**Kick-off: CNC gantry router for a hire fleet**

A machinery rental firm wants a three-axis CNC router with a travelling gantry. It hires machines by the month to joiners and sign makers, who cut 1220 x 2440 mm sheets and now and then a thick block. Each machine changes shop several times a year, meets operators of every level, and comes back dusty with its table cut into. We plan 300 a year, at a factory cost of no more than €9,000 each.

**It must**
- work over 1300 x 2500 x 200 mm, at 30 m/min along the table and across it, and 5 m/min vertically
- give the cutter 3.5 kW and 18,000 rpm, and stand 200 N of cutting force
- cut true to 0.3 mm over the whole table
- carry 300 kg spread on the table; one person slides sheets on from the front, no higher than 950 mm
- hold whole and part sheets with the hirer's vacuum pump (0.3 bar, 60 mm hose), and odd pieces with M8 clamps
- pass its chips to the hirer's extractor by a 100 mm hose
- run from 380 V three-phase, 16 A, and draw about 6 kW without the pump
- travel as one unit: at most 1500 kg, 3.8 x 2.2 m on the floor and 2.2 m high without the extractor's hose, with 100 mm free beneath for forks
- stand level on a poor floor
- run eight hours a day in wood dust at 5 to 40 °C, with no daily greasing
- let our fitters renew the table's surface, and the wearing parts of the drives without realigning them
- keep its cutter up when the power fails
- keep its electrics locked away, meet IEC 60204-1, and have emergency stops on both sides at the front and behind the gantry

Processes and suppliers are open.

## Design

## What hire use asks of the machine

The 200 N cutting force is small. Stiffness, speed and rough handling set the sizes. The gantry with its head is estimated at 325 kg, the head at 66 kg and the vertical slide at 18 kg. I accelerate each at 1.5 m/s² while it cuts.

| Axis | Needed | Given at full speed |
|---|---|---|
| Y, along the table | 325 x 1.5 + 200 = 688 N; with the head at one end, 259 x 1.5 / 2 + 299 = 493 N of it on that side | 1100 N, 550 a side |
| X, across | 66 x 1.5 + 200 = 299 N | 550 N |
| Z | 18 x (9.8 + 1.5) + 200 = 403 N | 1500 N |

## Four choices that shape the layout

| Question | Chosen | Rejected, and why |
|---|---|---|
| Where the electrics go | in the front of the bed, 260 deep | A separate cabinet: its cables would be parted at each move, and the brief wants one unit. In front it costs only length, of which 0.3 m is still left |
| Long-axis drive | rack and pinion on both sides | Ball screws: a 25 mm screw 2.8 m long whips below 800 rpm, and even a 25 mm lead needs 1200 |
| Reduction | 4:1 toothed belt | Pinion on the motor: 120 mm a turn is 0.6 mm a full step, and 2π x 8.5 / 0.12 = 445 N a motor at most. Planetary gearheads would do, but cost more |
| Gantry uprights | one grey-iron casting for both sides | Welded boxes: 600 a year to jig, weld and relieve |

The spindle is air-cooled, so no coolant has to be drained before transport.

## A bed that is machined once

Two 120 x 200 x 8 side members carry the rails on their outer faces. Seven 100 x 100 x 6 cross members carry the table and an eighth closes the rear. With 300 kg spread out, a cross member takes about 500 N over 1060 mm and sags 5FL³/384EI = 0.01 mm.

Rails, racks and table rest on welded lands. They are milled in one holding after stress relief, so the table lies true to the rails without shims. Six M20 feet level the bed.

## A gantry that hangs a tool 351 mm below its beam's middle

The beam is a 200 x 250 x 8 steel tube. Its height takes two size 25 rails 200 apart. Under 200 N at mid-span it bends FL³/48EI = 200 x 1507³ / (48 x 210,000 x 45.2 million) = 0.002 mm, so rails, joints and drives will govern accuracy.

Each upright rides on two blocks 240 apart. If the full running force acts at the beam's middle, 526 above the pinion, a block takes 1100 x 526 / 240 / 2 = 1.2 kN besides its share of the weight.

## Drives a fitter can open without losing the mesh

- **X and Y:** three identical units, each with an 8.5 N m stepper. One motor turn moves the axis 30 mm, so 30 m/min is 1000 rpm. There 3 N m remain: 2π x 3 / 0.030 x 0.9 = 565 N a motor.
- **Belt:** holding torque pulls 8.5 / 0.0159 = 534 N on it; it is good for 700 N.
- **Service:** the bolts that set the mesh bear on the housing, not on its lid. The lid lifts off with the motor for a new belt, and the pinion stays put.
- **New pinion:** the reducer comes off. Its bolts' holes have 2.5 mm of play to set the mesh, and alone would lose it. Two 6 mm dowels therefore sit tight in the seat and slide in the housing with 0.02 mm of play, which changes the backlash by 2 x tan 20° x 0.02 = 0.015 mm at most. A stepped reamer makes their holes through lid and housing once the mesh is set.
- **Shaft:** the pinion's middle hangs 63 mm from the first bearing, and the bearings are 43 apart. Stall force loads that bearing with 1780 x 106 / 43 = 4.4 kN, before the teeth's radial push and the belt's pull. With these it comes up to about the static rating of a 6004, 5 kN, but only at stall. That leaves nothing for shock: a 6204 (6.55 kN) must be worked into the housing.
- **Z:** a 16 x 10 ball screw between two size 20 rails. The slide's weight turns it with 177 x 0.010 / 2π = 0.28 N m; the motor's spring-applied brake holds 4 N m.

## Holding sheets, and giving the table back its surface

Four phenolic plates make four zones, each with its own valve. Foam cord encloses about 570 x 1146 mm in a zone, and a second cord keeps its T-slot out. Counting the open grooves alone, about 0.17 m², 0.3 bar gives about 5 kN a zone.

The T-slot strips lie 2 mm under the surface, so the table can be skimmed by that much before plates are changed. Five balls on the cabinet's cap, their tops at 845.5 mm, carry a sheet in from the front.

## What each family is made of

| Pieces | Material | Process, and what it asks |
|---|---|---|
| Bed, beam | mild steel S235 | sawn tube and flat, welded; lands carry the milled faces |
| Uprights | cast iron | sand cast; open outward, 1 to 3° of draft, about 3 mm stock on milled faces |
| Carriage, slide, reducer cases | aluminium 6061-T6 | sawn and milled plate |
| Pinion shafts | steel C45 | turned; seats ground |
| Screw's thrust housing | steel C45 | milled |
| Table plates | phenolic laminate | routed |
| T-slot and edge strips | aluminium 6063-T6 | cut from extrusions |
| Cabinet, covers, guards | steel DC01, mostly 2 mm | laser and brake, 2 mm bend radius; 300 a year don't pay for press tools |
| Light diffusers | acrylic | laser |

Bought: rails, racks, ball screw, motors, spindle, belts, pulleys, valves, chains and electrics, save for the relay board.

## Cables, oil, air and chips on the move

Two conduits run from the cabinet to a chain low on the left. The cables climb the left upright, and those for the head go on by a second chain behind the beam. Spindle cable and oil line hang in loops inside the head for the Z stroke.

Arms slung under the ties would hold the chain's tray, but hang 40 below them, and fork tips would have to stop short. The arms are therefore 40 x 15 flats, welded to the ties' outer faces 4 above the underside that forks lift on. The conduits hang 6 above it, so forks reach right through. The chain bends to a radius of 154 there; behind the beam the same cables bend to 55. That is 6.9 diameters of the 8 mm ones, which must be bought as rated for it.

A pump on the gantry meters oil to all twelve blocks, three pinions and the ball nut, so the hirer greases nothing.

The dust shoe hangs on four 30 N magnets and is pulled off by hand for a change of cutter. Its pipe is 67 mm inside and widens to the 100 mm hose only at the top bracket.

## Order of building

1. Weld, relieve, mill and paint the bed; fit feet, rails and racks.
2. Fit vacuum lines, table, cabinet and cladding.
3. Bolt the uprights to their blocks and lower the beam on. One dowel sits in a hole, the other in a slot that takes up the bed's width.
4. Mount the two bench-built Y reducers, set their mesh, then ream for their dowels and drive these in.
5. Fit carriage, Z axis, spindle and X reducer, which is set and dowelled likewise; wire the head through its open right side.
6. Fit covers, test the stop circuit and skim the table.

## Against the brief

| Target | Verdict |
|---|---|
| 1300 x 2500 x 200 | met as travel: 1340 x 2540 x 220 between stops; a 200 mm block needs a short cutter, see below |
| 30 and 5 m/min | enough force by calculation, but the 57 N spare on a Y side must also cover friction and the drive's own inertia; to be tested, and the ramps made gentler if it doesn't |
| 3.5 kW, 18,000 rpm | met by the bought spindle |
| 200 N; true to 0.3 mm | to be tested on the whole machine; from 20 to 40 °C the racks grow 2500 x 0.000012 x 20 = 0.6 mm, so the controller's scale must be corrected for heat |
| 300 kg | cross members sag 0.01 mm by calculation; lands and plates to be tested |
| Loading under 950 mm | met, 845.5 |
| Vacuum, M8 clamps | connections met; grip on porous board to be tested |
| 100 mm extractor hose | met at the collar; flow through the narrower pipe to be tested |
| 380 V, 16 A, 6 kW | connection met; draw to be measured |
| 1500 kg | 1340 kg estimated, without cables and hoses; to be weighed |
| Travel as one unit | missed: only straps hold gantry and carriage, see below |
| 3.8 x 2.2 x 2.2 m | met: about 3.46 x 2.0 x 1.92, with the chains' bends at the ends of travel |
| 100 mm for forks | met: 170 under the ties, with chain tray and conduits above that |
| Level on a poor floor | met by six screw feet, with about 25 mm of thread either way |
| Dust, 5 to 40 °C, no greasing | filtered fans and automatic oiling fitted; to be tested |
| Renewable table and drives | met for the table (2 mm of skim, then new plates), the belts and the ball screw, whose supports are dowelled. A pinion's reducer goes back on its dowels with the backlash within 0.015 mm, plus the new pinion's tolerance, still to be set. Changing a Y rack without resetting its joint has to be worked out |
| Cutter stays up | met: 4 N m against 0.28 |
| Locked electrics, four stops | met |
| Operators of every level | missed: nothing keeps them clear of the gantry, see below |
| IEC 60204-1 | missed as drawn: the main switch can't be padlocked in OFF, and one that can must replace it; the rest to be tested |
| €9,000 | not costed, which must be done before release; belt reducers, plain steppers, a shared casting and brake-bent covers serve it |

**Trade-offs I accept, save where I name a change**
- The steppers have no encoders, so a lost step shows only at the next homing. If trials lose any, closed-loop motors must replace them.
- At the top stop the collet nut is 230 above the table, but the home switch trips some 10 lower. A 200 mm block therefore passes only under a cutter that projects less than 20. The rental firm has yet to say whether that will do; if not, the uprights must grow.
- At the bottom stop the nut is 10 above the table. Only the controller's soft limit keeps a long cutter out of it.
- The table's outer 116 mm overhang their lands. How far 200 N bends them is still to be calculated; a 3 mm land on each side member would carry them.
- The Z axis' upper stop ring bears on a rim only 2 mm wide. The motor's 2500 N would press it there with 15 MPa, and even with a steel washer behind it 6 MPa remain, too much for rubber. The lower ring's rim is only 3 mm wide, so both rings need such a washer and must be of polyurethane.
- Nothing locks gantry and carriage with the power off, so they must be strapped for each move. A strap can be forgotten: each needs a captive transport bolt that shows red until it is in, sized for motors started against it: 2 x 1780 = 3560 N on the gantry, where a lorry braking at 0.8 g asks 325 x 7.85 = 2550 N. Where each bolt takes hold has still to be worked out, as pinion and switches sweep the bed's side and the hood covers the carriage's drive; so has what keeps it clear while the machine runs.
- No fence or light curtain is included; the hirer must keep people clear of the gantry. With operators of every level that won't do: each machine needs light curtains round the gantry's path, wired into the stop circuit, at a distance set by the measured stopping time. Reset and pendant must move outside them, out of reach from within, or the gantry could start on someone whom the light no longer sees. All this must travel on the bed, and adds to the cost. Neither curtains nor transport bolts are in the model below yet, and both hold up its release.

design.py (build123d, millimetres) builds the pieces and their assembly, and ends with product, the parts list, where each made piece names the folder of its shop programs. Its other words: bodies: what moves as one, the first standing still; joins: how the copies of a body hold; joints: a tree, each at 0 in the pose drawn; stops: copies that meet at the end of a range; couples: gears, screws, belts and cables; cables: drawn only; order: each copy with the way it comes from, and how far; show: about six seconds of the product at work; carries: the load of its use; yearly: how many are made in a year; spec: the ratings, loads, sizes and flows of such a product; drives: what moves each axis; tools: tool points with their payload. Part 1 of 6:

FILE: design.py
"""Moving-gantry CNC router, 1300 x 2500 x 200, with a vacuum table and the control cabinet in the front of the bed."""

import functools
import math

from build123d import *


# ---------------------------------------------------------------- sizes
# Heights count from the floor. y counts from the table's front edge; on the bed's sides from the bed's middle,
# on the gantry from the beam's middle, and on the head from the back of the carriage plate.
SHEET, BEND_R, RELIEF, LEAD_IN = 2, 2, 2, 0.5
PITCH = {3: 0.5, 4: 0.7, 5: 0.8, 6: 1, 8: 1.25, 10: 1.5, 12: 1.75, 20: 2.5}
CLEAR = {3: 3.4, 4: 4.5, 5: 5.5, 6: 6.6, 8: 9, 12: 13.5}
COUNTERBORE = {5: 9.5, 6: 11, 8: 14}
STANDOFF, CLINCH_HOLE = {3: 4.2, 4: 7.1}, 5.4  # holes for self-clinching standoffs and M4 nuts
DOWEL_FIT = 0.02  # a dowel's hole is this much under size where it is pressed, and over size where it slides
RIGHT, LEFT, BACK, FRONT, UP, DOWN = (1, 0, 0), (-1, 0, 0), (0, 1, 0), (0, -1, 0), (0, 0, 1), (0, 0, -1)

# Axes: travel from buffer to buffer, and where they stand
X_TRAVEL, Y_TRAVEL, Z_TRAVEL = 1340, 2540, 220  # 1300 x 2500 x 200 of it lie clear of switches and buffers
HEAD_X, GANTRY_Y, Z_ABOVE = 25, 2645, 55
FLAG_LEAD = 4  # a flag at each end of X and Y is centred on the switch this far before the buffer, and still covers it there

# Table: four vacuum zones
TABLE_Z, PLATE_W, PLATE_L, PLATE_T = 830, 625, 1260, 25
GRID, GROOVE, GRID_COLUMNS, GRID_ROWS, ZONE_X = 36, 6, 16, 34, 296
PORT_X, PORT_Y, PORT_D, PORT_PITCH, PORT_L = 4.5 * GRID, 9.5 * GRID, 24, 1.5, 60
TRACK_W, TRACK_H, TRACK_L, TRACK_FLOOR, TRACK_SINK = 30, 19, 820, 9, 21  # 2 under the table's top, which can so be skimmed
TRACK_SLOT, TRACK_ROOM, TRACK_LIP, TRACK_ENTRY = 10, 17, 3, 24  # T-slot for M8 clamp nuts, which go in at its ends
TRACK_SCREWS, TRACK_SCREW_SINK = [95 * k for k in range(-4, 5)], 6  # M6, through the plate into the bed
TABLE_SCREW_X, TABLE_SCREW_Y, TABLE_SCREW_SINK = (62, 494), (-594, -198, 198, 594), 12.5
GASKET_W, GASKET_H = 7, 9  # foam cord in the grid's grooves; the work squeezes it by a third
GASKET_CELLS, SLOT_CORD_CELLS = (GRID_COLUMNS, 32), (2, 26)  # round a zone, inside a 1220 x 2440 sheet; and round its T-slot
TABLE_WASHER, EARTH_WASHER, COVER_WASHER, CABINET_WASHER = (6.4, 12, 1.6), (4.3, 8, 0.5), (5.3, 10, 0.6), (6.4, 11, 0.7)
ZONE_Y = (PLATE_L / 2, 3 * PLATE_L / 2)

# Bed
TABLE_LAND_W, SLOT_LAND_W, TABLE_LAND_T, TABLE_LAND_RISE, LAND_THREAD = 30, 50, 20, 3, 13  # milled with the rails' seats; the plates lie on these alone
TABLE_SEAT = TABLE_Z - PLATE_T
CROSS_TOP = TABLE_SEAT - TABLE_LAND_T
BED_Y, BED_L, BED_X, BED_TOP = 1540, 3110, 650, TABLE_SEAT - TABLE_LAND_RISE
BED_FRONT, BED_REAR = BED_Y - BED_L / 2, BED_Y + BED_L / 2
SIDE_W, SIDE_H, SIDE_WALL, SIDE_CAP_T = 120, 200, 8, 4
CROSS, CROSS_WALL, CROSS_L = 100, 6, 2 * (BED_X - SIDE_W)
CROSS_Y = [*(ZONE_Y[0] + y for y in TABLE_SCREW_Y[:3]), PLATE_L, *(ZONE_Y[1] + y for y in TABLE_SCREW_Y[1:])]
REAR_CROSS_Y, DECK_SCREW_X = BED_REAR - CROSS / 2, (-494, -242, -62, 62, 242, 494)
LEG, LEG_WALL, LEG_Z, LEG_X = 120, 6, 130, BED_X - SIDE_W / 2
LEG_Y = (BED_FRONT + LEG / 2, BED_Y, BED_REAR - LEG / 2)
TIE, TIE_WALL, TIE_Z, TIE_L = 80, 5, 210, (BED_L - 3 * LEG) / 2
FOOT_X, FOOT_D, FOOT_STEM, FOOT_PLATE, FOOT_PLATE_T = 625, 130, 20, 140, 20
EDGE_STRIP, EDGE_X, GUARD_L, GUARD_KNEE, GUARD_TIP = 16, 634, 3080, 668, (698, 825)
GUARD_SCREWS = [480 * k for k in range(-3, 4)]
DECK_KNEE, DECK_TIP = 3075, (3110, 830)
CLAD_X, CLAD_FRONT, CLAD_TOP, CLAD_BOTTOM, CLAD_SLOPE, CLAD_FLANGE = 690, -150, 612, 215, 22, 24
CLAD_SCREW_Z = (CLAD_BOTTOM - 14, CLAD_TOP + 14)
TIE_Y, TIE_SCREWS = (TIE_L + LEG) / 2, (-550, 0, 550)
CLAD_SCREW_Y = [s * TIE_Y + y for s in (-1, 1) for y in TIE_SCREWS]
VENT_Y, VENT_Z, VENT_L, VENT_W, VENT_PITCH, VENTS = -75, 465, 80, 10, 22, 8

# Vacuum lines of 40 bore; their valves stand behind a window in the right cladding, next to the pendant
COLLECTOR_Y, COLLECTOR_Z, COLLECTOR_SCREW, COLLECTOR_BARB = (CROSS_Y[2], CROSS_Y[5]), 640, 40, (66, 22)
COLLECTOR_D, COLLECTOR_L, COLLECTOR_AHEAD, COLLECTOR_OUTLET = 63, 155, 70, 100
MANIFOLD_X, MANIFOLD_Z, MANIFOLD_Y = BED_X - TIE / 2, 330, BED_Y - TIE_Y
VALVE_Y, VALVE_STEM_Z, VALVE_BARB, VALVE_BORE, VALVE_BARB_D, VALVE_NECK = (300, 440, 580, 720), 60, (80, 140), 40, 46, 54
VALVE_THREAD, VALVE_PITCH, VALVE_THREAD_L, VALVE_SOCKET = 47.8, 2.309, 19, (56, 30)  # G 1 1/2
VALVE_Z, VALVE_WINDOW = MANIFOLD_Z + TIE / 2 + VALVE_SOCKET[1], (620, 150)
PORT_BARB, PORT_BORE, PORT_FLANGE = 22, 18, 32  # for 22 x 28 hose
INLET_D, INLET_BORE, INLET_L, INLET_Y = 60, 54, 70, 1380  # for the pump's 60 mm hose, which comes in under the bed

# Profile rails (HGR25, HGR20) and their blocks (HGH25CA, HGH20CA)
RAIL_PITCH, RAIL_CAP = 60, (11, 2.5)
RAIL = {25: dict(w=23, h=22, screw=6, sink=9), 20: dict(w=20, h=17.5, screw=5, sink=8.5)}
BLOCK = {25: dict(w=48, h=40, gap=5.5, l=84, steel=58, holes=(35, 35), depth=8),
         20: dict(w=44, h=30, gap=4.6, l=77.5, steel=50.5, holes=(36, 32), depth=6)}
LAND_T, LAND_SHOULDER = 10, 2

# Racks and pinions: helical, module 1.5, 24 teeth; drawn to their pitch lines
PINION_LEAD, PINION_W, PINION_HUB, PINION_HUB_L = 120, 20, 32, 16
PINION_R = PINION_LEAD / math.pi / 2
RACK_W, RACK_H, RACK_PITCH, RACK_HOLE, RACK_SINK = 22, 20.5, 120, 9, 9

# Y axis
Y_RAIL_L, Y_RAIL_Z, Y_RACK_Z, Y_BLOCK_Y, Y_LAND_Z = 2880, 735, 694.5, 120, (670, 750)
Y_PINION_Z = Y_RACK_Z - RACK_H - PINION_R
BUFFER, BUFFER_D, BUFFER_L, BUFFER_SCREWS = 48, 30, 40, ((8, -14), (8, 14), (-12, 0))
Y_BUFFER_Z, Y_BUFFER_H, Y_BUFFER_AXIS, Y_BUFFER_SINK = 690, 90, 72, 48
SENSOR_D, SENSOR_L, SENSOR_GAP, FLAG_H = 12, 70, 1.5, 8  # M12 x 1 inductive switch over steel; its thread sets the gap
Y_SENSOR_Y, Y_SENSOR_Z = 135, 645
Y_FLAG_Y = [s * (Y_TRAVEL / 2 - FLAG_LEAD) - Y_SENSOR_Y for s in (-1, 1)]

# Uprights: one casting serves both sides
PAD_X = BED_X + LAND_T + BLOCK[25]["h"]
WALL_X, FLOOR_X, SEAT_X, RIM_X, LEDGE_X = 708, 722, 725, 838, 672
COLUMN_Y, FLARE_Y, FLARE_Z, UPRIGHT_Z, UPRIGHT_TOP, LEDGE_T = 102, 172, (790, 880), 560, 1036, 22
CAST_WALL, CAST_DRAFT, CAST_STOCK, CAST_FILLET, RIB_Z, RIB_T, RIB_X = 18, 1.5, 3, 5, 900, 14, 790
COLUMN_DRAFT, PAD_H, PAD_Y, SEAT_Y, SEAT_Z, BLOCK_SPOT_X, SHAFT_WAY = 1, 56, 160, 84, (566, 738), 723, 52
BEAM_BOLTS = [(x, y) for x in (689, 818) for y in (-55, 55)]
BEAM_DOWELS, BEAM_DOWEL = ((760, -55), (760, 55)), 10  # one a side is fitted: the left in a hole, the right in a slot that takes up the bed's width
BEAM_DOWEL_SLOT, BEAM_DOWEL_DEPTH = 14, 16
BOLT_FLAT_X, BOLT_FLAT_Y = 802, 76

# Beam and X axis
BEAM_L, BEAM_D, BEAM_H, BEAM_WALL, BEAM_FOOT_T, BEAM_FOOT_X, BEAM_FOOT_D = 1740, 200, 250, 8, 20, (672, 852), 148
BEAM_Z = UPRIGHT_TOP + BEAM_FOOT_T + BEAM_H / 2
BEAM_TOP, TUBE_CORNER = BEAM_Z + BEAM_H / 2, 1.5
DIAPHRAGM_X, DIAPHRAGM_T, DIAPHRAGM_HOLE, DIAPHRAGM_GAP = (700, 856), 8, (80, -55), 0.5
X_RAIL_L, X_RAIL_Z, X_BLOCK_X, X_LAND_Y = 1560, (BEAM_Z - 100, BEAM_Z + 100), 58, (-12.5, 17.5)
X_RACK_L, X_RACK_LAND_T, X_RACK_LAND_Y, X_PINION = 1440, 8, (-24, 6), (-35, 90)
X_BUFFER_H, X_BUFFER_AXIS, X_BUFFER_SINK, STRIKER, STRIKER_SCREW = 40, 22, 7, (100, 40, 42), 36
X_BUFFER_X = X_TRAVEL / 2 + STRIKER[0] / 2 + BUFFER_L + BUFFER / 2
Y_BUFFER_Y = Y_TRAVEL / 2 + FLARE_Y + BUFFER_L + BUFFER / 2
HEAD_Y = -(BEAM_D / 2 + LAND_T + BLOCK[25]["h"])
X_RACK_Y = HEAD_Y + X_PINION[1] + PINION_R + RACK_H
X_SENSOR = (98, 165)
X_FLAG_X = [s * (X_TRAVEL / 2 - FLAG_LEAD) + X_SENSOR[0] for s in (1, -1)]

# Belt reducers, 20 : 80 on a 5MGT belt, and NEMA 34 motors: 30 mm a motor turn
# The motor's 8.5 N m pull 534 N, on 6.9 teeth of a belt that is good for 700 N.
BELT_PITCH, SMALL_TEETH, LARGE_TEETH, BELT_W, BELT_T, BELT_Z = 5, 20, 80, 25, 2.2, 19
CENTRES, MOTOR_SLIDE, MOTOR_NUT_SLOT = 101, (-5, 2), (10.3, 7)  # a belt of 95 teeth; the motor slides in slots to slip it on
JACK, JACK_X, JACK_SCREWS, JACK_Z, JACK_L = (14, 44, 12), 44, 14, 6, 25  # a screw pushes the motor out
BELT_WINDOW = (44, 16)  # a gauge feels the belt's tension through it
SMALL_R, LARGE_R = (teeth * BELT_PITCH / math.pi / 2 - 0.57 for teeth in (SMALL_TEETH, LARGE_TEETH))  # over the teeth
CASE, CASE_NOSE, CASE_R, CASE_FLOOR, CASE_H, LID_T, BELT_ROOM = 80, (150, 50), 14, 15, 46, 16, (69, 25)
CASE_BOLTS, CASE_BOLT_HOLE, CASE_BOLT_WAY = [(x, y) for x in (-64, 64) for y in (-64, 64)], 10.5, 19  # the play in these holes sets the mesh
LID_SCREWS, LID_DOWELS, LID_DOWEL = ((-72, -34), (-72, 34), (100, -56), (100, 56)), ((-34, -72), (34, 72)), 4
SEAT_DOWELS, SEAT_DOWEL, SEAT_DOWEL_DEPTH = ((-46, 72), (46, 72)), 6, 14  # reamed through lid and housing once the mesh is set; they bring the housing back to it
SHAFT_BEARING, BEARING_LIP, SEAT_FIT = (20, 42, 12), 37, 0.012  # 6004 on an m5 seat
REACH = SEAT_X - (BED_X + LAND_T + RACK_W / 2)
PINION_Z, PINION_BORE, COLLAR_D, COLLAR_T, PULLEY_BORE = -REACH - PINION_W / 2, 19, 26, 2, 22
KEY, KEY_L, KEY_DEPTH = 6, 22, 3.5  # DIN 6885 A 6 x 6, tight in shaft and hub
PINION_FIT, PULLEY_FIT = 0.03, 0.04  # both hubs are shrunk on; either holds three times the peak torque without its key
KEYS = ((PINION_BORE, PINION_Z + 16), (PULLEY_BORE, 32))
PULLEY_SET_Z, PULLEY_HUB, PULLEY_FLANGE, PULLEY_TOP = 51, 28, 38, 57
MOTOR, MOTOR_HOLES, MOTOR_PILOT, MOTOR_FLANGE, MOTOR_SHAFT, MOTOR_SHAFT_L, MOTOR_FLAT = 86, 69.6, 73, 10, 14, 37, 6  # NEMA 34
AXIS_MOTOR_L, Z_MOTOR_L, BRAKE_L, PILOT_SINK, MOTOR_WAY = 118, 80, 45, 3, 40
PULLEY_WAY = 50
ROTOR_D, MOTOR_END, MOTOR_PLUG = 50, 22, (30, 24, 18)

# Carriage and Z axis
CARRIAGE_W, CARRIAGE_T, CARRIAGE_Z, X_BLOCK_SINK = 204, 20, (1052, 1560), 7
SHELF_W, SHELF_D, SHELF_T, SHELF_SCREWS = 236, 185, 20, (-88, -22, 22, 88)
SHELF_TOP = BEAM_TOP + X_RACK_LAND_T + RACK_W / 2 + REACH
RISER_W, RISER_T, Z_RAIL_X, Z_RAIL_L, Z_RAIL_Z, Z_BLOCK_Z = 25, 15, 60, 460, 1290, (1270, 1410)
SLIDE_BACK = -(CARRIAGE_T + RISER_T + BLOCK[20]["h"])
SLIDE_W, SLIDE_T, SLIDE_Z, Z_BLOCK_SINK = 182, 20, (1057, 1440), 5.5
SCREW_Y, SCREW_D, SCREW_LEAD = (SLIDE_BACK - CARRIAGE_T) / 2, 16, 10
NUT_D, NUT_L, NUT_FLANGE, NUT_FLATS, NUT_FLANGE_T, NUT_PCD = 28, 57, 48, 40, 10, 38  # SFU1610
BRACKET_W, BRACKET_D, BRACKET_Z, BRACKET_SCREWS = 68, 42, (1343, 1390), [(x, z) for x in (-26, 26) for z in (1353, 1380)]
SUPPORT_W, SUPPORT_D, SUPPORT_SCREW_X, SUPPORT_SINK, STOP_RING = 72, 43, 27, 7, (28, 10)
HOUSING_H, SUPPORT_H, RETAINER_T, RETAINER_SCREW, THRUST_LIP, SPACER = 30, 20, 5, 14, 24, (17, 8)
HOUSING_Z = BRACKET_Z[1] + NUT_FLANGE_T + Z_ABOVE + STOP_RING[1]
SUPPORT_Z = BRACKET_Z[0] + Z_ABOVE - Z_TRAVEL - STOP_RING[1] - SUPPORT_H
HOUSING_TOP, HOUSING_SCREW_Z = HOUSING_Z + HOUSING_H, (7.5, 22.5)
THRUST_BEARING, TAIL_BEARING = (12, 28, 8), (10, 26, 8)  # 7001 AC, 6000
SHAFT_SEAT = 41.98  # N7 in the reducer's housing; the seats in its lid and in the tail support are H7, and slide
THRUST_NIP, TAIL_FLOAT = 0.2, 0.5  # the thrust bearings stand proud, so their retainer clamps them; the tail bearing floats
SCREW_THREAD_L, SCREW_END_D, SCREW_END_L, COUPLING_D, COUPLING_L = 17, 10, 23, 32, 45
TOP_PLATE_D, TOP_PLATE_T, TOP_PLATE_SCREWS = 92, 15, (-88, -60, 60, 88)
Z_MOTOR_Z = CARRIAGE_Z[1] + TOP_PLATE_T
Z_SENSOR = (-6, BRACKET_Z[1] + Z_ABOVE + 7)  # the ball nut's flange trips it just under the top stop
Z_DOWEL, Z_DOWEL_L, Z_DOWEL_DEPTH = 5, 12, 9  # pressed to half their length into the plates
RISER_DOWELS, SUPPORT_DOWEL_X, BRACKET_DOWEL_X, TOP_PLATE_DOWEL_X = (-180, 180), 17, 26, 74
Z_DOWEL_SLOT = 7  # one dowel of a riser or the motor plate sits in a hole, the other in a slot that takes up their distance

# Spindle, 3.5 kW, air cooled, ER25
SPINDLE_W, SPINDLE_D, SPINDLE_Z, SPINDLE_FOOT, SPINDLE_FOOT_T, SPINDLE_COWL = 93, 90, (1071, 1341), 136, 10, 40
SPINDLE_Y = SLIDE_BACK - SLIDE_T - SPINDLE_D / 2
SPINDLE_BOLTS = [(x, z) for x in (-58, 58) for z in (1095, 1190, 1310)]
NOSE_D, NOSE_L, COLLET_NUT, COLLET_NUT_L, CUTTER_D, CUTTER_L, CUTTER_OUT = 66, 26, 42, 22, 12, 70, 28
SPINDLE_PLUG, SPINDLE_FLATS = (-40, -25, 14), (27, 28, 38)  # with the dust shoe pulled off, spanners reach flats and nut
NUT_CLEAR = 10  # on the lower stop the collet's nut is this far above the table, so the shortest bits cut through
CUTTER_Z = TABLE_Z + NUT_CLEAR + Z_TRAVEL - Z_ABOVE - CUTTER_OUT
COLLET, COLLET_THREAD, SPINDLE_ROTOR = [(9.5, 0), (13, 6), (13, 9), (9.5, 34)], 32, (48, 110, 200)  # ER25, with its M32 x 1.5 nut

# Dust shoe and hose bracket
SHOE_W, SHOE_Y, SHOE_Z, SHOE_HOLE, SHOE_SCREWS, BRUSH_Z, BRUSH_T, BRUSH_SCREW = 164, (-268, -60), 1018, 68, (-55, 0, 55), (987, 1040), 6, (35, 1030)
SHOE_PLATE_T, SHOE_MAGNET, SHOE_MAGNETS = 4, (20, 6), [(x, y) for x in (-60, 60) for y in (-246, -104)]  # the shoe hangs on magnets
SHOE_TOP = SLIDE_Z[0] - SHOE_PLATE_T
PIPE_Y, PIPE_D, PIPE_WALL, PIPE_TOP = -224, 70, 1.5, 1555
MAST_T, MAST_X, MAST_Y, MAST_POST, MAST_TOP, MAST_FRONT = 4, 73, -45, 20, 1880, -288
COLLAR, COLLAR_L, SPIGOT_L = 100, 40, 55  # for a 100 mm extraction hose
MAST_ARM, MAST_ARM_WALL, MAST_ARM_Y, MAST_PLUG = 20, 2, (-248, -65), (16.08, 5, 12)

EXTRACTION_BOW = ((0, PIPE_Y, 1982, 52), (90, 120, 1920, 260), (205, 600, 1540, 700))
EXTRACTION_DROP = ((190, 3240, 1100, 700), (170, 3240, 300))

# Head covers
HEAD_FRONT, HEAD_Z, HEAD_BEVEL, HEAD_CHIN, HEAD_SLOT = -295, (1065, 1523), 15, 18, 110
HEAD_SLOT_L, HEAD_SLOT_FRONT = 300, PIPE_Y - PIPE_D / 2 - 13  # the hose and its clip go down through the roof
HEAD_W = CARRIAGE_W + 2 * SHEET
HEAD_FRONT_SCREWS = [(x, z) for x in (-93, 93) for z in (1119, 1483)]
HEAD_SIDE_SCREWS, HEAD_LIGHT, HEAD_LIGHT_Z = (1130, 1230, 1450), 228, 1303
HOOD_W, HOOD_Y, HOOD_Z, HOOD_LEG, HOOD_WINDOW, HOOD_CABLE_WAY = SHELF_W + 2 * SHEET, (-103, 187), (1345, 1642), (5, 1100), (184, 46, 1599), (-62, 1506)
HOOD_BEVEL, ROOF_WAY, LIGHT_WAY, SPINDLE_WAY, SPINDLE_LOOP = 11, (-10, 75), (92, 1500), (-88, 1502), (-235, 1200)
CLIP_W, CLIP_WALL, CLIP_TAB_T, CLIP_REACH = 9, 1.5, 1, 12  # P-clips hold the leads over the Z plate's way, and carry their loops
CLIP_Y, CLIP_Z = -190, SPINDLE_WAY[1]
HOOD_SCREWS = ((30, SHELF_TOP - SHELF_T / 2), (150, SHELF_TOP - SHELF_T / 2), (-45, Z_MOTOR_Z - TOP_PLATE_T / 2))
PANEL_Y, PANEL_Z, PANEL_D = (-292, -105), (1103, 1519), 16
PANEL_SCREWS = [(y, z) for y in (-255, -140) for z in (1140, 1482)]

# Upright covers
COVER_X, COVER_Y, COVER_Z, COVER_TOP, COVER_FLANGE = (855, 972), 190, 680, (1340, 1312), 26
COVER_TAB_X, COVER_TAB_Z, COVER_LIP_X, COVER_BEAM_SCREW, COVER_TAB_SCREW = 818, (890, 1020), 836, (845, 1251), (827, 980)
COVER_LID_SCREWS, COVER_WINDOW_Z, CABLE_WINDOW, GROMMET_LIP = (730, 1000, 1270), 1205, (58, 44), 2
FLARE_STRIP_X, FLARE_STRIP_W, FLARE_STRIP_LEGS, FLARE_SCREWS = 829, 42, (100, 90), (20, 85, 25)
STRIP_X, STRIP_Z, STRIP_T, STRIP_STUDS = (881, 953), (700, 1314), 3, (740, 1010, 1270)
DRIVE_GUARD_Z, DRIVE_GUARD_X, DRIVE_GUARD_SCREWS, DRIVE_WINDOW = (545, 690), 742, (585, 665), (76, 70, -112)
RIM_Y = FLARE_Y - 9

# Cable chains
Y_CHAIN_X, Y_CHAIN_W, Y_CHAIN_FIXED, Y_CHAIN_MOVING, Y_CHAIN_BEND = -792, 116, 1500, 20, 2900
CHAIN_H, CHAIN_END_L, CHAIN_END_T, CHAIN_SCREW = 44, 70, 4, 22
Y_TRAY_W, Y_TRAY_H, Y_TRAY_Y, TRAY_ARM, TRAY_ARM_T, TRAY_ARM_Y = 128, 70, (1330, 3095), 40, 15, (1440, 2200, 2930)
# The arms lie between the cladding's lower edge and the ties' underside, so forks reach right through.
TRAY_Z, TRAY_ARM_X = CLAD_BOTTOM - CLAD_FLANGE - 2, (Y_CHAIN_X - Y_TRAY_W / 2, -BED_X)
TRAY_LID_L, TRAY_LID_H, TRAY_LID_SKIRT, TRAY_LID_SCREWS, TRAY_GLAND = 240, 92, 50, (50, 200), (29, 48)
X_CHAIN_Y, X_CHAIN_W, X_CHAIN_FIXED, X_CHAIN_MOVING, X_CHAIN_BEND, X_CHAIN_R = 246, 92, 0, 85, 600, 55
X_TRAY_L, X_TRAY_Y, X_TRAY_Z, X_TRAY_LIP, X_TRAY_SCREW_Z, X_TRAY_SCREWS = 1660, 298, 1180, 45, 1245, (-750, -250, 250, 750)
ARM_Z, ARM_X, ARM_FOOT, ARM_SCREWS = 1483, (-5, 115), 1350, (30, 80)
CHAIN_AXIS, CHAIN_BAND, Y_LANES, COVER_WAY = CHAIN_H / 2 + 1, 22, (-29, -17, -6, 5, 16, 29, -23, 22.5), (-85, 745, -917)
CONDUIT_BEND, CONDUIT_OUT, CONDUIT_SAG, CONDUIT_LANES = 55, (50, 12), (200, 192), ((0, 9), (-7, -5), (7, -5), (9, 6))
CONDUIT_SEATS = ((1, 0), (1, 1), (1, 2), (0, 0), (0, 1), (0, 2), (1, 3), (0, 3))  # for each lane of the chain: the conduit, and the lane in it
JUNCTION, JUNCTION_SCREW, HEAD_JUNCTION, BEAM_JUNCTION_Z = (70, 40, 26), 42, (-45, 1538), 70
GANTRY_STOP_Z, BEAM_EARTH, HEAD_EARTH = 1100, (60, 20), (-88, 1470)

# Central lubrication: the pump is filled from above, through a window in the chain's tray
OILER, OILER_AT, OILER_SCREW, OILER_CAP, OILER_WINDOW = (90, 100, 70), (-560, 1122), 55, (40, 22), (110, 86, 152)
DISTRIBUTOR, DISTRIBUTOR_SCREW, OUTLET_PITCH, OUTLET_L = (56, 20, 18), 35, 9, 6
BEAM_DISTRIBUTOR, HEAD_DISTRIBUTOR, SLIDE_DISTRIBUTOR = (-400, 1122), (55, 1535), (0, 1416)
SHELF_OIL_WAY, CARRIAGE_OIL_WAY, NUT_OIL_Z = (104, 14), (95, 1478), BRACKET_Z[1] + NUT_FLANGE_T / 2
Z_OIL_X, Z_OIL_LEAD, Z_OIL_OUT = SLIDE_W / 2 + 5.5, 20, (14, 20)

# Control cabinet in the front of the bed
FRONT_W, FRONT_Y, FLOOR_Z, CHIN_Z, SILL_Z, DOOR_TOP, DOOR_D = 1350, -275, 185, 260, 328, 716, 24
CAP_Z, CAP_REAR, CAP_KNEE, CAP_NOSE_Z, CAP_NOSE_R, CAP_LIP, CAP_TAB, CAP_TAB_H = 815, -3, -60, 792, 30, 28, (-215, -125), 32
INSIDE_X, CAP_BOTTOM, JAMB_Y, JAMB_W = FRONT_W / 2 - SHEET, DOOR_TOP + SHEET, FRONT_Y + DOOR_D, 24
CAP_SCREWS, SKIRT_LAP, SKIRT_SCREWS, SKIRT_SCREW_AT, SILL_D = ((-195, 778), (-145, 784)), 27, (-640, 0, 640), 17, 34
LIGHT_L, LIGHT_W, LIGHT_PITCH, LIGHT_Z, LIGHT_T = 372, 24, 400, 291, 3
LOCK_X, LOCK_Z, LOCK_D, LOCK_FLATS, LOCK_HEAD, DOOR_PINS, DOOR_PIN_Y = 544, 665, 19, 16, 34, (-500, 500), FRONT_Y + 12
DOOR_GAP, DOOR_CUSHION, DOOR_TILT, DOOR_STUD_X = 3, (10, 4.5), 7.5, 400  # the locks squeeze the cushion by a third
DOOR_PIVOT = (FRONT_Y + SHEET + BEND_R, SILL_Z + SHEET + BEND_R)
STAY_X, STAY_Z, STAY_T, STAY_H, STAY_BARB, STAY_SLOT, STAY_SLOT_Z = 660, 607, 3, 14, (10, 8), (6, 46), 597  # hooks that catch the opened door
BALL_PITCH, BALL_Y, BALL_SCREW, BALL_D = 274, -34, 28, 25
CABINET_BOLT_Z = (300, 550)
STOP_AT, BUTTON_Y, BUTTON_Z, BUTTON_D = (-87, 738), -213, (636, 568, 500), 22
SWITCH_AT, SWITCH_KEY = (-170, 738), (3.2, 13)  # the notch of IEC 60947-5-1 keeps the main switch from turning
FLOOR_VENTS = [(x, -100) for x in range(-400, 401, 20)]
CONDUIT_Y, CONDUIT_Z, CONDUIT_THREAD, CONDUIT_D = -75, (272, 332), 36, 32
FAN, FAN_T, FAN_HOLES, FAN_AT, FILTER_T, FILTER_BASE = 120, 38, 105, (-85, 465), 10, 3
FAN_GRILLE, FAN_GRILLE_PITCH = (92, 8), 12
PENDANT, PENDANT_AT, PENDANT_GLAND = (30, 96, 178), (-200, 478), (-180, 340)
PENDANT_MAGNET, PENDANT_MAGNET_Z = (43, 6), (45, 133)
PENDANT_LOOP = ((755, -200, 315, 60), (805, -295, -2, 45), (745, -305, -2, 45), (700, -215, 200, 200))
GLAND_THREAD, CABLE_D = 16, 8
# Inside the cabinet
BACK_PLATE, BACK_PLATE_Z, STANDOFF_L = (1100, 380), 510, 14
BACK_PLATE_SCREWS = [(x, z) for x in (-535, 0, 535) for z in (340, 680)]
UNITS = {  # width, height, depth, and where they stand on the back plate
    "Stepper driver": (53, 150, 97, [(x, 595) for x in (-470, -390, -310, -230)]),
    "Inverter": (125, 190, 165, [(-100, 575)]),
    "Transformer": (200, 200, 90, [(110, 582)]),
    "Transformer breaker": (36, 85, 70, [(240, 620)]),
    "Inrush limiter": (36, 90, 60, [(290, 480)]),
    "Contactor": (45, 80, 85, [(298, 620)]),
    "Mains filter": (70, 120, 60, [(378, 610)]),
    "Breaker": (72, 85, 70, [(475, 620)]),
    "Motion controller": (170, 100, 32, [(-370, 400)]),
    "Power supply": (160, 97, 30, [(110, 400)]),
    "Driver fuses": (56, 80, 70, [(-240, 400)]),
    "Safety relay": (45, 100, 115, [(230, 390)]),
    "Braking resistor": (60, 150, 30, [(480, 425)]),
}
UNIT_EAR, UNIT_EAR_T, SWITCH_BLOCK = 14, 2, (48, 72)
EARTH_AT, EARTH_BAR, EARTH_BAR_SCREW = (345, 400), (104, 12, 12), 59
MAINS_FLANGE, MAINS_FLANGE_T, MAINS_HOLE, MAINS_SCREWS = 75, 4, 52, 60  # CEE 16 A panel inlet at the rear of the right side member
MAINS_GLAND, MAINS_THREAD, MAINS_D = (610, 650), 25, 13
BOARD, BOARD_T, BOARD_AT, BOARD_HOLE, BOARD_POST = (110, 70), 1.6, (-130, 400), (50, 30), 12
BOARD_TERMINALS = {"supply": (30, -27), "controller": (-22, -27), "safety": (35, 27), "brake": (17, 27), "drivers": (-2, 27), "buttons": (-18, 27),
                   "signals": (-44, 0), "fans": (17, -27), "lights": (4, -27)}
TERMINAL_UP, EARTH_STUD, CAP_STUD_Z, SKIRT_STUD_Y = 14, (300, 260), 698, FRONT_Y + 26
HEADS = {"ISO4762": {4: 7, 5: 8.5, 6: 10, 8: 13, 12: 18}, "ISO7380": {3: 5.7, 4: 7.6, 5: 9.5, 6: 10.5}}
SOCKET = {3: 2, 4: 2.5, 5: 3, 6: 4, 8: 6, 12: 10}


# ---------------------------------------------------------------- features that many pieces share
FOOT_ON = (Align.CENTER, Align.CENTER, Align.MIN)


def aim(point, way, across=None):
    """A place at point whose z runs along way."""
    return Plane(point, x_dir=across, z_dir=way).location


def row(length, pitch):
    """Evenly spaced places about the middle of a length."""
    count = int(length // pitch) + (length % pitch >= pitch / 2)
    return [pitch * (k - (count - 1) / 2) for k in range(count)]


def corners(width, height, x=0, y=0):
    return [(x + u * width / 2, y + v * height / 2) for u in (-1, 1) for v in (-1, 1)]


def about(size, middle=0):
    return middle - size / 2, middle + size / 2


def block(xs, ys, zs, mode=Mode.ADD):
    with Locations((min(xs), min(ys), min(zs))):
        Box(*(abs(b - a) for a, b in (xs, ys, zs)), align=Align.MIN, mode=mode)


def bosses(points, d, length, way=UP, mode=Mode.ADD):
    with Locations(*(aim(point, way) for point in points)):
        Cylinder(d / 2, length, align=FOOT_ON, mode=mode)


def holes(points, d, depth, way=DOWN):
    bosses(points, d, depth, way, Mode.SUBTRACT)


def bore(point, d, depth, way=DOWN):
    """A bore with a lead-in."""
    with Locations(aim(point, way)):
        Cylinder(d / 2, depth, align=FOOT_ON, mode=Mode.SUBTRACT)
        Cone(d / 2 + LEAD_IN, d / 2, LEAD_IN, align=FOOT_ON, mode=Mode.SUBTRACT)


def blind_threads(points, d, depth, way=DOWN):
    """Tapped holes, drilled three pitches deeper than their thread."""
    holes(points, d, depth, way)
    holes(points, round(d - PITCH[d] + 0.01, 1), depth + 3 * PITCH[d], way)


def dowel_holes(points, way, pressed=False):
    """Reamed for the Z axis' dowels."""
    holes(points, Z_DOWEL + DOWEL_FIT * (-1 if pressed else 1), Z_DOWEL_DEPTH, way)


def counterbores(points, screw, thickness, sink, way=DOWN):
    holes(points, CLEAR[screw], thickness, way)
    holes(points, COUNTERBORE[screw], sink, way)


def nearest(sketch, point):
    return min(sketch.vertices(), key=lambda v: math.dist((v.X, v.Y), point))


def outline(plane, points):
    """A sketch through points (u, v) or (u, v, corner radius)."""
    with BuildSketch() as sketch:
        Polygon(*(p[:2] for p in points), align=None)
        for p in (p for p in points if len(p) > 2):
            fillet(nearest(sketch, p[:2]), p[2])
    return plane * sketch.sketch


def bent(plane, points, t=SHEET, r=BEND_R):
    """The section of a bent sheet. points run along one face, the metal lies on their left; (u, v, radius) gives a bend its own inside radius."""
    line = [Vector(*p[:2]) for p in points]
    ways = [(b - a).normalized() for a, b in zip(line, line[1:])]
    near, far = [], []
    for p, given, a, b in zip(line, points, [ways[0], *ways], [*ways, ways[-1]]):
        q = p + Vector(-a.Y - b.Y, a.X + b.X) * (t / (1 + a.dot(b)))
        inside, turn = given[2] if len(given) > 2 else r, a.cross(b).Z
        near.append((p.X, p.Y, inside + t * (turn > 0)) if a != b else (p.X, p.Y))
        far.append((q.X, q.Y, inside + t * (turn < 0)) if a != b else (q.X, q.Y))
    return outline(plane, near + far[::-1])


def along_x(x):
    """Sketch plane with u = y and v = z."""
    return Plane.YZ.offset(x)


def along_y(y):
    """Sketch plane with u = x and v = z."""
    return Plane.XZ.offset(-y)


def along_z(z):
    return Plane.XY.offset(z)


def slots(plane, points, length, width, angle=0):
    with BuildSketch() as sketch:
        with Locations(*points):
            SlotOverall(length, width, rotation=angle)
    return plane * sketch.sketch


def windows(plane, points, width, height, r=5):
    with BuildSketch() as sketch:
        with Locations(*points):
            RectangleRounded(width, height, r)
    return plane * sketch.sketch


def box_tube(plane, width, height, wall):
    with BuildSketch() as sketch:
        RectangleRounded(width, height, TUBE_CORNER * wall)
        RectangleRounded(width - 2 * wall, height - 2 * wall, (TUBE_CORNER - 1) * wall, mode=Mode.SUBTRACT)
    return plane * sketch.sketch


def hexagon(plane, flats):
    with BuildSketch() as sketch:
        RegularPolygon(flats / 2, 6, major_radius=False)
    return plane * sketch.sketch


def belt_loop(plane, large, small):
    """Two circles, CENTRES apart, and their tangents."""
    sine = (large - small) / CENTRES
    cosine = math.sqrt(1 - sine**2)
    a, b = (large * sine, large * cosine), (CENTRES + small * sine, small * cosine)
    with BuildSketch() as sketch:
        with BuildLine():
            Line(a, b)
            ThreePointArc(b, (CENTRES + small, 0), (b[0], -b[1]))
            Line((b[0], -b[1]), (a[0], -a[1]))
            ThreePointArc((a[0], -a[1]), (-large, 0), a)
        make_face()
    return plane * sketch.sketch


def turned(points):
    """Revolves a half section (radius, z) about z."""
    revolve(outline(Plane.XZ, points), Axis.Z)


def pan(plane, us, vs, depth):
    """A sheet on plane with its four edges bent up along the normal; the corners stay open."""
    corner = SHEET + BEND_R + 0.5
    for (a, b), (c, d), way, across, sense in ((us, vs, plane.x_dir, plane.y_dir, -1), (vs, us, plane.y_dir, plane.x_dir, 1)):
        section = Plane(plane.origin + across * (c + corner), x_dir=way, z_dir=across * sense)
        extrude(bent(section, [(a, depth), (a, 0), (b, 0), (b, depth)]), d - c - 2 * corner, dir=across)


def mirrored(piece):
    with BuildPart() as other:
        add(mirror(piece, Plane.YZ, mode=Mode.PRIVATE))
    return other.part


# ---------------------------------------------------------------- bed
def make_side_member():
    """Its outer face is x = 0, its top z = 0."""
    with BuildPart() as piece:
        extrude(box_tube(along_y(-BED_L / 2).shift_origin((-SIDE_W / 2, -BED_L / 2, -SIDE_H / 2)), SIDE_W, SIDE_H, SIDE_WALL), BED_L, dir=BACK)
        holes([(EDGE_X - BED_X, y, 0) for y in GUARD_SCREWS], 5, SIDE_WALL)
        holes([(0, y, CLAD_SCREW_Z[1] - BED_TOP) for y in CLAD_SCREW_Y], 5, SIDE_WALL, LEFT)
        holes([(0, s * (Y_BUFFER_Y - u), Y_BUFFER_Z + v - BED_TOP) for s in (-1, 1) for u, v in BUFFER_SCREWS], 6, SIDE_WALL, LEFT)
        holes([(0, s * y, Y_SENSOR_Z - BED_TOP) for s in (-1, 1) for y in Y_FLAG_Y], 8, SIDE_WALL, LEFT)
    return piece.part


def make_side_member_cap():
    with BuildPart() as piece:
        extrude(windows(Plane.XY, [(0, 0)], SIDE_W - SIDE_WALL, SIDE_H - SIDE_WALL, SIDE_WALL), SIDE_CAP_T)
    return piece.part


def make_inlet_cap():
    with BuildPart() as piece:
        add(make_side_member_cap())
        holes([(0, 0, 0)], MAINS_HOLE, SIDE_CAP_T, UP)
        holes([(x, y, 0) for x, y in corners(MAINS_SCREWS, MAINS_SCREWS)], 4, SIDE_CAP_T, UP)
    return piece.part


def make_cross_member():
    with BuildPart() as piece:
        extrude(box_tube(along_x(-CROSS_L / 2), CROSS, CROSS, CROSS_WALL), CROSS_L)
        holes([(s * ZONE_X + u, 0, -CROSS / 2) for s in (-1, 1) for u in about(2 * COLLECTOR_SCREW)], 6, CROSS_WALL, UP)
    return piece.part


def make_rear_cross_member():
    with BuildPart() as piece:
        extrude(box_tube(along_x(-CROSS_L / 2), CROSS, CROSS, CROSS_WALL), CROSS_L)
        holes([(x, 0, CROSS / 2) for x in DECK_SCREW_X], 6, CROSS_WALL)
    return piece.part


def table_land(width, screws):
    """As long as a zone; z = 0 is its milled top. Its threads are blind, so they let no air in."""
    with BuildPart() as piece:
        block(about(PLATE_L), about(width), (-TABLE_LAND_T, 0))
        blind_threads([(x, 0, 0) for x in screws], 6, LAND_THREAD)
    return piece.part


def make_table_land():
    return table_land(TABLE_LAND_W, TABLE_SCREW_Y)


def make_slot_land():
    """Takes the pull of the clamps in a T-slot."""
    return table_land(SLOT_LAND_W, TRACK_SCREWS)


def make_leg():
    with BuildPart() as piece:
        extrude(box_tube(Plane.XY, LEG, LEG, LEG_WALL), BED_TOP - SIDE_H - LEG_Z)
    return piece.part


def make_front_leg():
    with BuildPart() as piece:
        add(make_leg())
        holes([(0, -LEG / 2, z - LEG_Z) for z in CABINET_BOLT_Z], 6, LEG_WALL, BACK)
    return piece.part


def make_foot_plate():
    with BuildPart() as piece:
        extrude(windows(Plane.XY, [(FOOT_PLATE / 10, 0)], 1.2 * FOOT_PLATE, FOOT_PLATE, 10), FOOT_PLATE_T)
        holes([(FOOT_X - LEG_X, 0, 0)], FOOT_STEM, FOOT_PLATE_T, UP)
    return piece.part


def make_cross_tie():
    with BuildPart() as piece:
        extrude(box_tube(along_x(-CROSS_L / 2), TIE, TIE, TIE_WALL), CROSS_L)
        holes([(0, 0, -TIE / 2)], 6, TIE_WALL, UP)  # vents the tube for welding and stress relief
    return piece.part


def make_long_tie():
    with BuildPart() as piece:
        extrude(box_tube(along_y(-TIE_L / 2), TIE, TIE, TIE_WALL), TIE_L, dir=BACK)
        holes([(TIE / 2, y, CLAD_SCREW_Z[0] - TIE_Z) for y in TIE_SCREWS], 5, TIE_WALL, LEFT)
    return piece.part


def make_manifold():
    """The front and middle legs on the right close its ends."""
    with BuildPart() as piece:
        extrude(box_tube(along_y(-TIE_L / 2), TIE, TIE, TIE_WALL), TIE_L, dir=BACK)
        holes([(0, y - MANIFOLD_Y, TIE / 2) for y in VALVE_Y], VALVE_BORE, TIE_WALL)
        holes([(-TIE / 2, INLET_Y - MANIFOLD_Y, 0)], INLET_BORE, TIE_WALL, RIGHT)
    return piece.part


def round_tube(d, wall, length):
    with BuildPart() as piece:
        with BuildSketch():
            Circle(d / 2)
            Circle(d / 2 - wall, mode=Mode.SUBTRACT)
        extrude(amount=length)
    return piece.part


def make_vacuum_inlet():
    return round_tube(INLET_D, (INLET_D - INLET_BORE) / 2, INLET_L)


def make_tray_arm():
    with BuildPart() as piece:
        block([x - Y_CHAIN_X for x in TRAY_ARM_X], about(TRAY_ARM), (-TRAY_ARM_T, 0))
        holes([(0, 0, 0)], 5, TRAY_ARM_T)
    return piece.part


def make_y_land():
    """Seats for half a rail and half a rack, with the shoulder of both between them."""
    length, rail_edge = Y_RAIL_L / 2, Y_RAIL_Z - RAIL[25]["w"] / 2
    with BuildPart() as piece:
        block(about(length), [z - Y_RAIL_Z for z in Y_LAND_Z], (0, LAND_T))
        block(about(length), (Y_RACK_Z - Y_RAIL_Z, rail_edge - Y_RAIL_Z), (0, LAND_T + LAND_SHOULDER))
        holes([(x, 0, LAND_T) for x in row(length, RAIL_PITCH)], 6, LAND_T)
        holes([(x, Y_RACK_Z - RACK_HOLE - Y_RAIL_Z, LAND_T) for x in row(length, RACK_PITCH)], 6, LAND_T)
    return piece.part


def buffer_block(height, axis, sink):
    with BuildPart() as piece:
        block(about(BUFFER), about(BUFFER), (0, height))
        counterbores([(u, v, height) for u, v in BUFFER_SCREWS], 6, height, sink)
        blind_threads([(BUFFER / 2, 0, axis)], 8, 14, LEFT)
    return piece.part


def make_y_buffer_block():
    return buffer_block(Y_BUFFER_H, Y_BUFFER_AXIS, Y_BUFFER_SINK)


def make_x_buffer_block():
    return buffer_block(X_BUFFER_H, X_BUFFER_AXIS, X_BUFFER_SINK)


# ---------------------------------------------------------------- table
def grid_outline():
    return windows(Plane.XY, [(ZONE_X, 0)], GRID_COLUMNS * GRID + GROOVE, GRID_ROWS * GRID + GROOVE, GROOVE / 2)


def track_pocket():
    return windows(Plane.XY, [(ZONE_X, 0)], TRACK_W + 0.4, TRACK_L + 2 * TRACK_ENTRY, GROOVE - 0.5)


def make_vacuum_plate():
    """One zone. x = 0 is the table's centre line, z = 0 its top. At each port one square of the grid is left out."""
    cells = [(x, y) for x in row(GRID_COLUMNS * GRID, GRID) for y in row(GRID_ROWS * GRID, GRID) if (abs(x), abs(y)) != (PORT_X, PORT_Y)]
    islands = [Wire.make_rect(GRID - GROOVE, GRID - GROOVE, Plane((ZONE_X + x, y, 0))) for x, y in cells]
    with BuildPart() as piece:
        block((0, PLATE_W), about(PLATE_L), (-PLATE_T, 0))
        extrude(track_pocket(), -TRACK_SINK, mode=Mode.SUBTRACT)
        holes([(x, y, 0) for x, y in corners(2 * PORT_X, 2 * PORT_Y, ZONE_X)], PORT_D, PLATE_T)
        holes([(ZONE_X, y, 0) for y in TRACK_SCREWS], CLEAR[6], PLATE_T)
        holes([(x, y, 0) for x in TABLE_SCREW_X for y in TABLE_SCREW_Y], CLEAR[6], PLATE_T)
        holes([(x, y, 0) for x in TABLE_SCREW_X for y in TABLE_SCREW_Y], TABLE_WASHER[1] + 1, TABLE_SCREW_SINK)
        add(Solid.extrude(Face(grid_outline().wire(), islands), (0, 0, -GROOVE)), mode=Mode.SUBTRACT, clean=False)
    return piece.part


def track_section():
    half = [(TRACK_W / 2, 0), (TRACK_W / 2, TRACK_H), (TRACK_SLOT / 2, TRACK_H), (TRACK_SLOT / 2, TRACK_H - TRACK_LIP),
            (TRACK_ROOM / 2, TRACK_H - TRACK_LIP), (TRACK_ROOM / 2, TRACK_FLOOR)]
    return half + [(-u, v) for u, v in half[::-1]]


def make_t_slot_strip():
    with BuildPart() as piece:
        extrude(outline(along_x(-TRACK_L / 2), track_section()), TRACK_L, dir=RIGHT)
        counterbores([(x, 0, TRACK_H) for x in TRACK_SCREWS], 6, TRACK_H, TRACK_H - TRACK_FLOOR + TRACK_SCREW_SINK)
    return piece.part


def edge_section():
    half = [(EDGE_STRIP / 2, 0), (EDGE_STRIP / 2, EDGE_STRIP), (EDGE_STRIP / 2 - SHEET, EDGE_STRIP), (EDGE_STRIP / 2 - SHEET, SHEET)]
    return half + [(-u, v) for u, v in half[::-1]]


def make_edge_strip():
    with BuildPart() as piece:
        extrude(outline(along_x(-GUARD_L / 2), edge_section()), GUARD_L, dir=RIGHT)
        holes([(x, 0, SHEET) for x in GUARD_SCREWS], CLEAR[5], SHEET)
    return piece.part


def make_side_guard():
    with BuildPart() as piece:
        extrude(bent(along_y(-GUARD_L / 2), [(PLATE_W + 1, BED_TOP), (GUARD_KNEE, BED_TOP), GUARD_TIP]), GUARD_L, dir=BACK)
        holes([(EDGE_X, y, BED_TOP) for y in GUARD_SCREWS], CLEAR[5], SHEET, UP)
    return piece.part


def make_rear_deck():
    with BuildPart() as piece:
        extrude(bent(along_x(-PLATE_W), [(2 * PLATE_L + 1, BED_TOP), (DECK_KNEE, BED_TOP), DECK_TIP]), 2 * PLATE_W, dir=RIGHT)
        holes([(x, REAR_CROSS_Y, BED_TOP) for x in DECK_SCREW_X], CLEAR[6], SHEET, UP)
    return piece.part


HAT = [(BED_X, CLAD_TOP + CLAD_FLANGE), (BED_X, CLAD_TOP), (CLAD_X - SHEET, CLAD_TOP - CLAD_SLOPE), (CLAD_X - SHEET, CLAD_BOTTOM + CLAD_SLOPE),
       (BED_X, CLAD_BOTTOM), (BED_X, CLAD_BOTTOM - CLAD_FLANGE)]


def cladding(front, tie):  # two lengths a side
    """From front to the middle of the next leg."""
    with BuildPart() as piece:
        extrude(bent(along_y(front), HAT), tie + TIE_Y - 0.5 - front, dir=BACK)
        holes([(BED_X, tie + y, z) for y in TIE_SCREWS for z in CLAD_SCREW_Z], CLEAR[6], SHEET, RIGHT)
    return piece.part


def make_rear_cladding():
    return cladding(0.5 - TIE_Y, 0)


def front_cladding():
    """Ahead of the bed only the crown goes on, over the cabinet's side."""
    with BuildPart() as piece:
        add(cladding(CLAD_FRONT, BED_Y - TIE_Y))
        for (x0, z0), (x1, z1) in ((HAT[2], HAT[1]), (HAT[3], HAT[4])):
            slope = Vector(x1 - x0, 0, z1 - z0)
            with Locations(aim(Vector(x0, CLAD_FRONT, z0) + slope / 4, slope, BACK)):
                Box(2 * (BED_FRONT + 1 - CLAD_FRONT), 60, 60, align=FOOT_ON, mode=Mode.SUBTRACT)
        extrude(slots(along_x(CLAD_X), [(VENT_Y, VENT_Z + z) for z in row(VENTS * VENT_PITCH, VENT_PITCH)], VENT_L, VENT_W), -SHEET,
                mode=Mode.SUBTRACT)
    return piece.part


def make_right_cladding():
    with BuildPart() as piece:
        add(front_cladding())
        extrude(windows(along_x(CLAD_X), [((VALVE_Y[0] + VALVE_Y[-1]) / 2, VALVE_Z + VALVE_STEM_Z + 15)], *VALVE_WINDOW, 20), -SHEET, mode=Mode.SUBTRACT)
    return piece.part


def make_left_cladding():
    with BuildPart() as piece:
        add(mirrored(front_cladding()))
        holes([(-CLAD_X, CONDUIT_Y, z) for z in CONDUIT_Z], CONDUIT_THREAD + 16, SHEET, RIGHT)
    return piece.part


def make_y_chain_tray():
    half = Y_TRAY_W / 2
    with BuildPart() as piece:
        extrude(bent(along_y(Y_TRAY_Y[0]), [(-half, Y_TRAY_H), (-half, 0), (half, 0), (half, Y_TRAY_H)]), Y_TRAY_Y[1] - Y_TRAY_Y[0], dir=BACK)
        holes([(0, y, 0) for y in TRAY_ARM_Y], CLEAR[5], SHEET, UP)
        holes([(x, Y_CHAIN_FIXED, 0) for x in about(2 * CHAIN_SCREW)], CLINCH_HOLE, SHEET, UP)
        holes([(-half, Y_TRAY_Y[0] + y, Y_TRAY_H - 14) for y in TRAY_LID_SCREWS], CLINCH_HOLE, Y_TRAY_W, RIGHT)
    return piece.part


def make_tray_lid():
    """Covers the chain's fixed end; its front takes the two conduits. y = 0 is the tray's front end."""
    half, corner = Y_TRAY_W / 2 + SHEET, SHEET + BEND_R + 0.5
    with BuildPart() as piece:
        extrude(bent(along_y(corner - SHEET),
                     [(half, TRAY_LID_H - TRAY_LID_SKIRT), (half, TRAY_LID_H), (-half, TRAY_LID_H), (-half, TRAY_LID_H - TRAY_LID_SKIRT)]),
                TRAY_LID_L, dir=BACK)
        extrude(bent(along_x(corner - half), [(20, TRAY_LID_H), (-SHEET, TRAY_LID_H), (-SHEET, 0)]), 2 * (half - corner), dir=RIGHT)
        holes([(-half, y, Y_TRAY_H - 14) for y in TRAY_LID_SCREWS], CLEAR[4], 2 * half, RIGHT)
        holes([(x, 0, TRAY_GLAND[1]) for x in about(2 * TRAY_GLAND[0])], CONDUIT_THREAD + 0.5, SHEET, FRONT)
    return piece.part


# ---------------------------------------------------------------- cabinet
CHIN_RUN = CHIN_Z - FLOOR_Z
CHIN_OUT, CHIN_DOWN = Vector(0, -1, -1).normalized(), Vector(0, 1, -1).normalized()
SKIRT_SCREW_POINTS = [Vector(x, FRONT_Y, CHIN_Z) + CHIN_DOWN * SKIRT_SCREW_AT for x in SKIRT_SCREWS]
BALL_SCREW_POINTS = [(x + u, BALL_Y, CAP_Z) for x in row(5 * BALL_PITCH, BALL_PITCH) for u in about(2 * BALL_SCREW)]

def make_cabinet_tub():
    """Chin, floor, back wall and the ledge under the cap."""
    inset = SHEET * math.sqrt(2)
    section = [(FRONT_Y + inset + 4, CHIN_Z - 4), (FRONT_Y + CHIN_RUN + inset, FLOOR_Z), (BED_FRONT, FLOOR_Z), (BED_FRONT, CAP_Z - SHEET),
               (CAP_KNEE + 5, CAP_Z - SHEET)]
    with BuildPart() as piece:
        extrude(bent(along_x(-INSIDE_X), section), 2 * INSIDE_X, dir=RIGHT)
        extrude(slots(along_z(FLOOR_Z), FLOOR_VENTS, 1.5 * VENT_L, VENT_W - 2, 90), SHEET, mode=Mode.SUBTRACT)
        holes(SKIRT_SCREW_POINTS, CLINCH_HOLE, 3 * SHEET, -CHIN_OUT)
        holes(BALL_SCREW_POINTS, CLINCH_HOLE, 2 * SHEET)
        holes([(s * LEG_X, BED_FRONT, z) for s in (-1, 1) for z in CABINET_BOLT_Z], CLEAR[6] + 0.9, SHEET, FRONT)
        holes([(x, BED_FRONT, z) for x, z in BACK_PLATE_SCREWS], STANDOFF[4], SHEET, FRONT)
        holes([(EARTH_STUD[0], BED_FRONT, EARTH_STUD[1])], 4, SHEET, FRONT)
        holes([(MAINS_GLAND[0], BED_FRONT, MAINS_GLAND[1])], MAINS_THREAD + 0.5, SHEET, FRONT)
    return piece.part


def cabinet_side():
    x, jamb = FRONT_W / 2, (SILL_Z + 12, CAP_BOTTOM - CAP_LIP - 6)
    edge = [(BED_FRONT, FLOOR_Z), (BED_FRONT, CAP_Z), (CAP_KNEE, CAP_Z), (FRONT_Y, CAP_NOSE_Z, CAP_NOSE_R + SHEET), (FRONT_Y, CAP_BOTTOM),
            (JAMB_Y, CAP_BOTTOM),
            (JAMB_Y, jamb[1] + RELIEF), (JAMB_Y + 6, jamb[1] + RELIEF), (JAMB_Y + 6, jamb[0] - RELIEF), (JAMB_Y, jamb[0] - RELIEF),
            (JAMB_Y, SILL_Z), (FRONT_Y, SILL_Z), (FRONT_Y, CHIN_Z), (FRONT_Y + CHIN_RUN, FLOOR_Z)]
    with BuildPart() as piece:
        extrude(outline(along_x(INSIDE_X), edge), SHEET, dir=RIGHT)
        extrude(bent(along_z(jamb[0]), [(x - JAMB_W, JAMB_Y), (x, JAMB_Y), (x, JAMB_Y + 20)]), jamb[1] - jamb[0], dir=UP)
        holes([(x, y, z) for y, z in CAP_SCREWS], CLEAR[4], SHEET, LEFT)
        extrude(windows(along_y(JAMB_Y), [(STAY_X, STAY_SLOT_Z + STAY_SLOT[1] / 2)], *STAY_SLOT, 1), -SHEET, mode=Mode.SUBTRACT)
        holes([(x, y, z) for y, z in corners(FAN_HOLES, FAN_HOLES, *FAN_AT)], CLINCH_HOLE, SHEET, LEFT)
        extrude(slots(along_x(x), [(FAN_AT[0], FAN_AT[1] + z) for z in row(FAN_HOLES, FAN_GRILLE_PITCH)], *FAN_GRILLE), -SHEET, mode=Mode.SUBTRACT)
    return piece.part


def make_right_cabinet_side():
    with BuildPart() as piece:
        add(cabinet_side())
        holes([(INSIDE_X, *STOP_AT), (INSIDE_X, *SWITCH_AT)], BUTTON_D + 0.4, SHEET, RIGHT)
        block((INSIDE_X, FRONT_W / 2), about(SWITCH_KEY[0], SWITCH_AT[0]), (SWITCH_AT[1], SWITCH_AT[1] + SWITCH_KEY[1]), Mode.SUBTRACT)
        holes([(INSIDE_X, *PENDANT_GLAND)], GLAND_THREAD + 0.5, SHEET, RIGHT)
    return piece.part


def make_left_cabinet_side():
    with BuildPart() as piece:
        add(mirrored(cabinet_side()))
        holes([(-INSIDE_X, *STOP_AT), *((-INSIDE_X, BUTTON_Y, z) for z in BUTTON_Z)], BUTTON_D + 0.4, SHEET, LEFT)
        holes([(-INSIDE_X, CONDUIT_Y, z) for z in CONDUIT_Z], CONDUIT_THREAD + 0.5, SHEET, LEFT)
    return piece.part
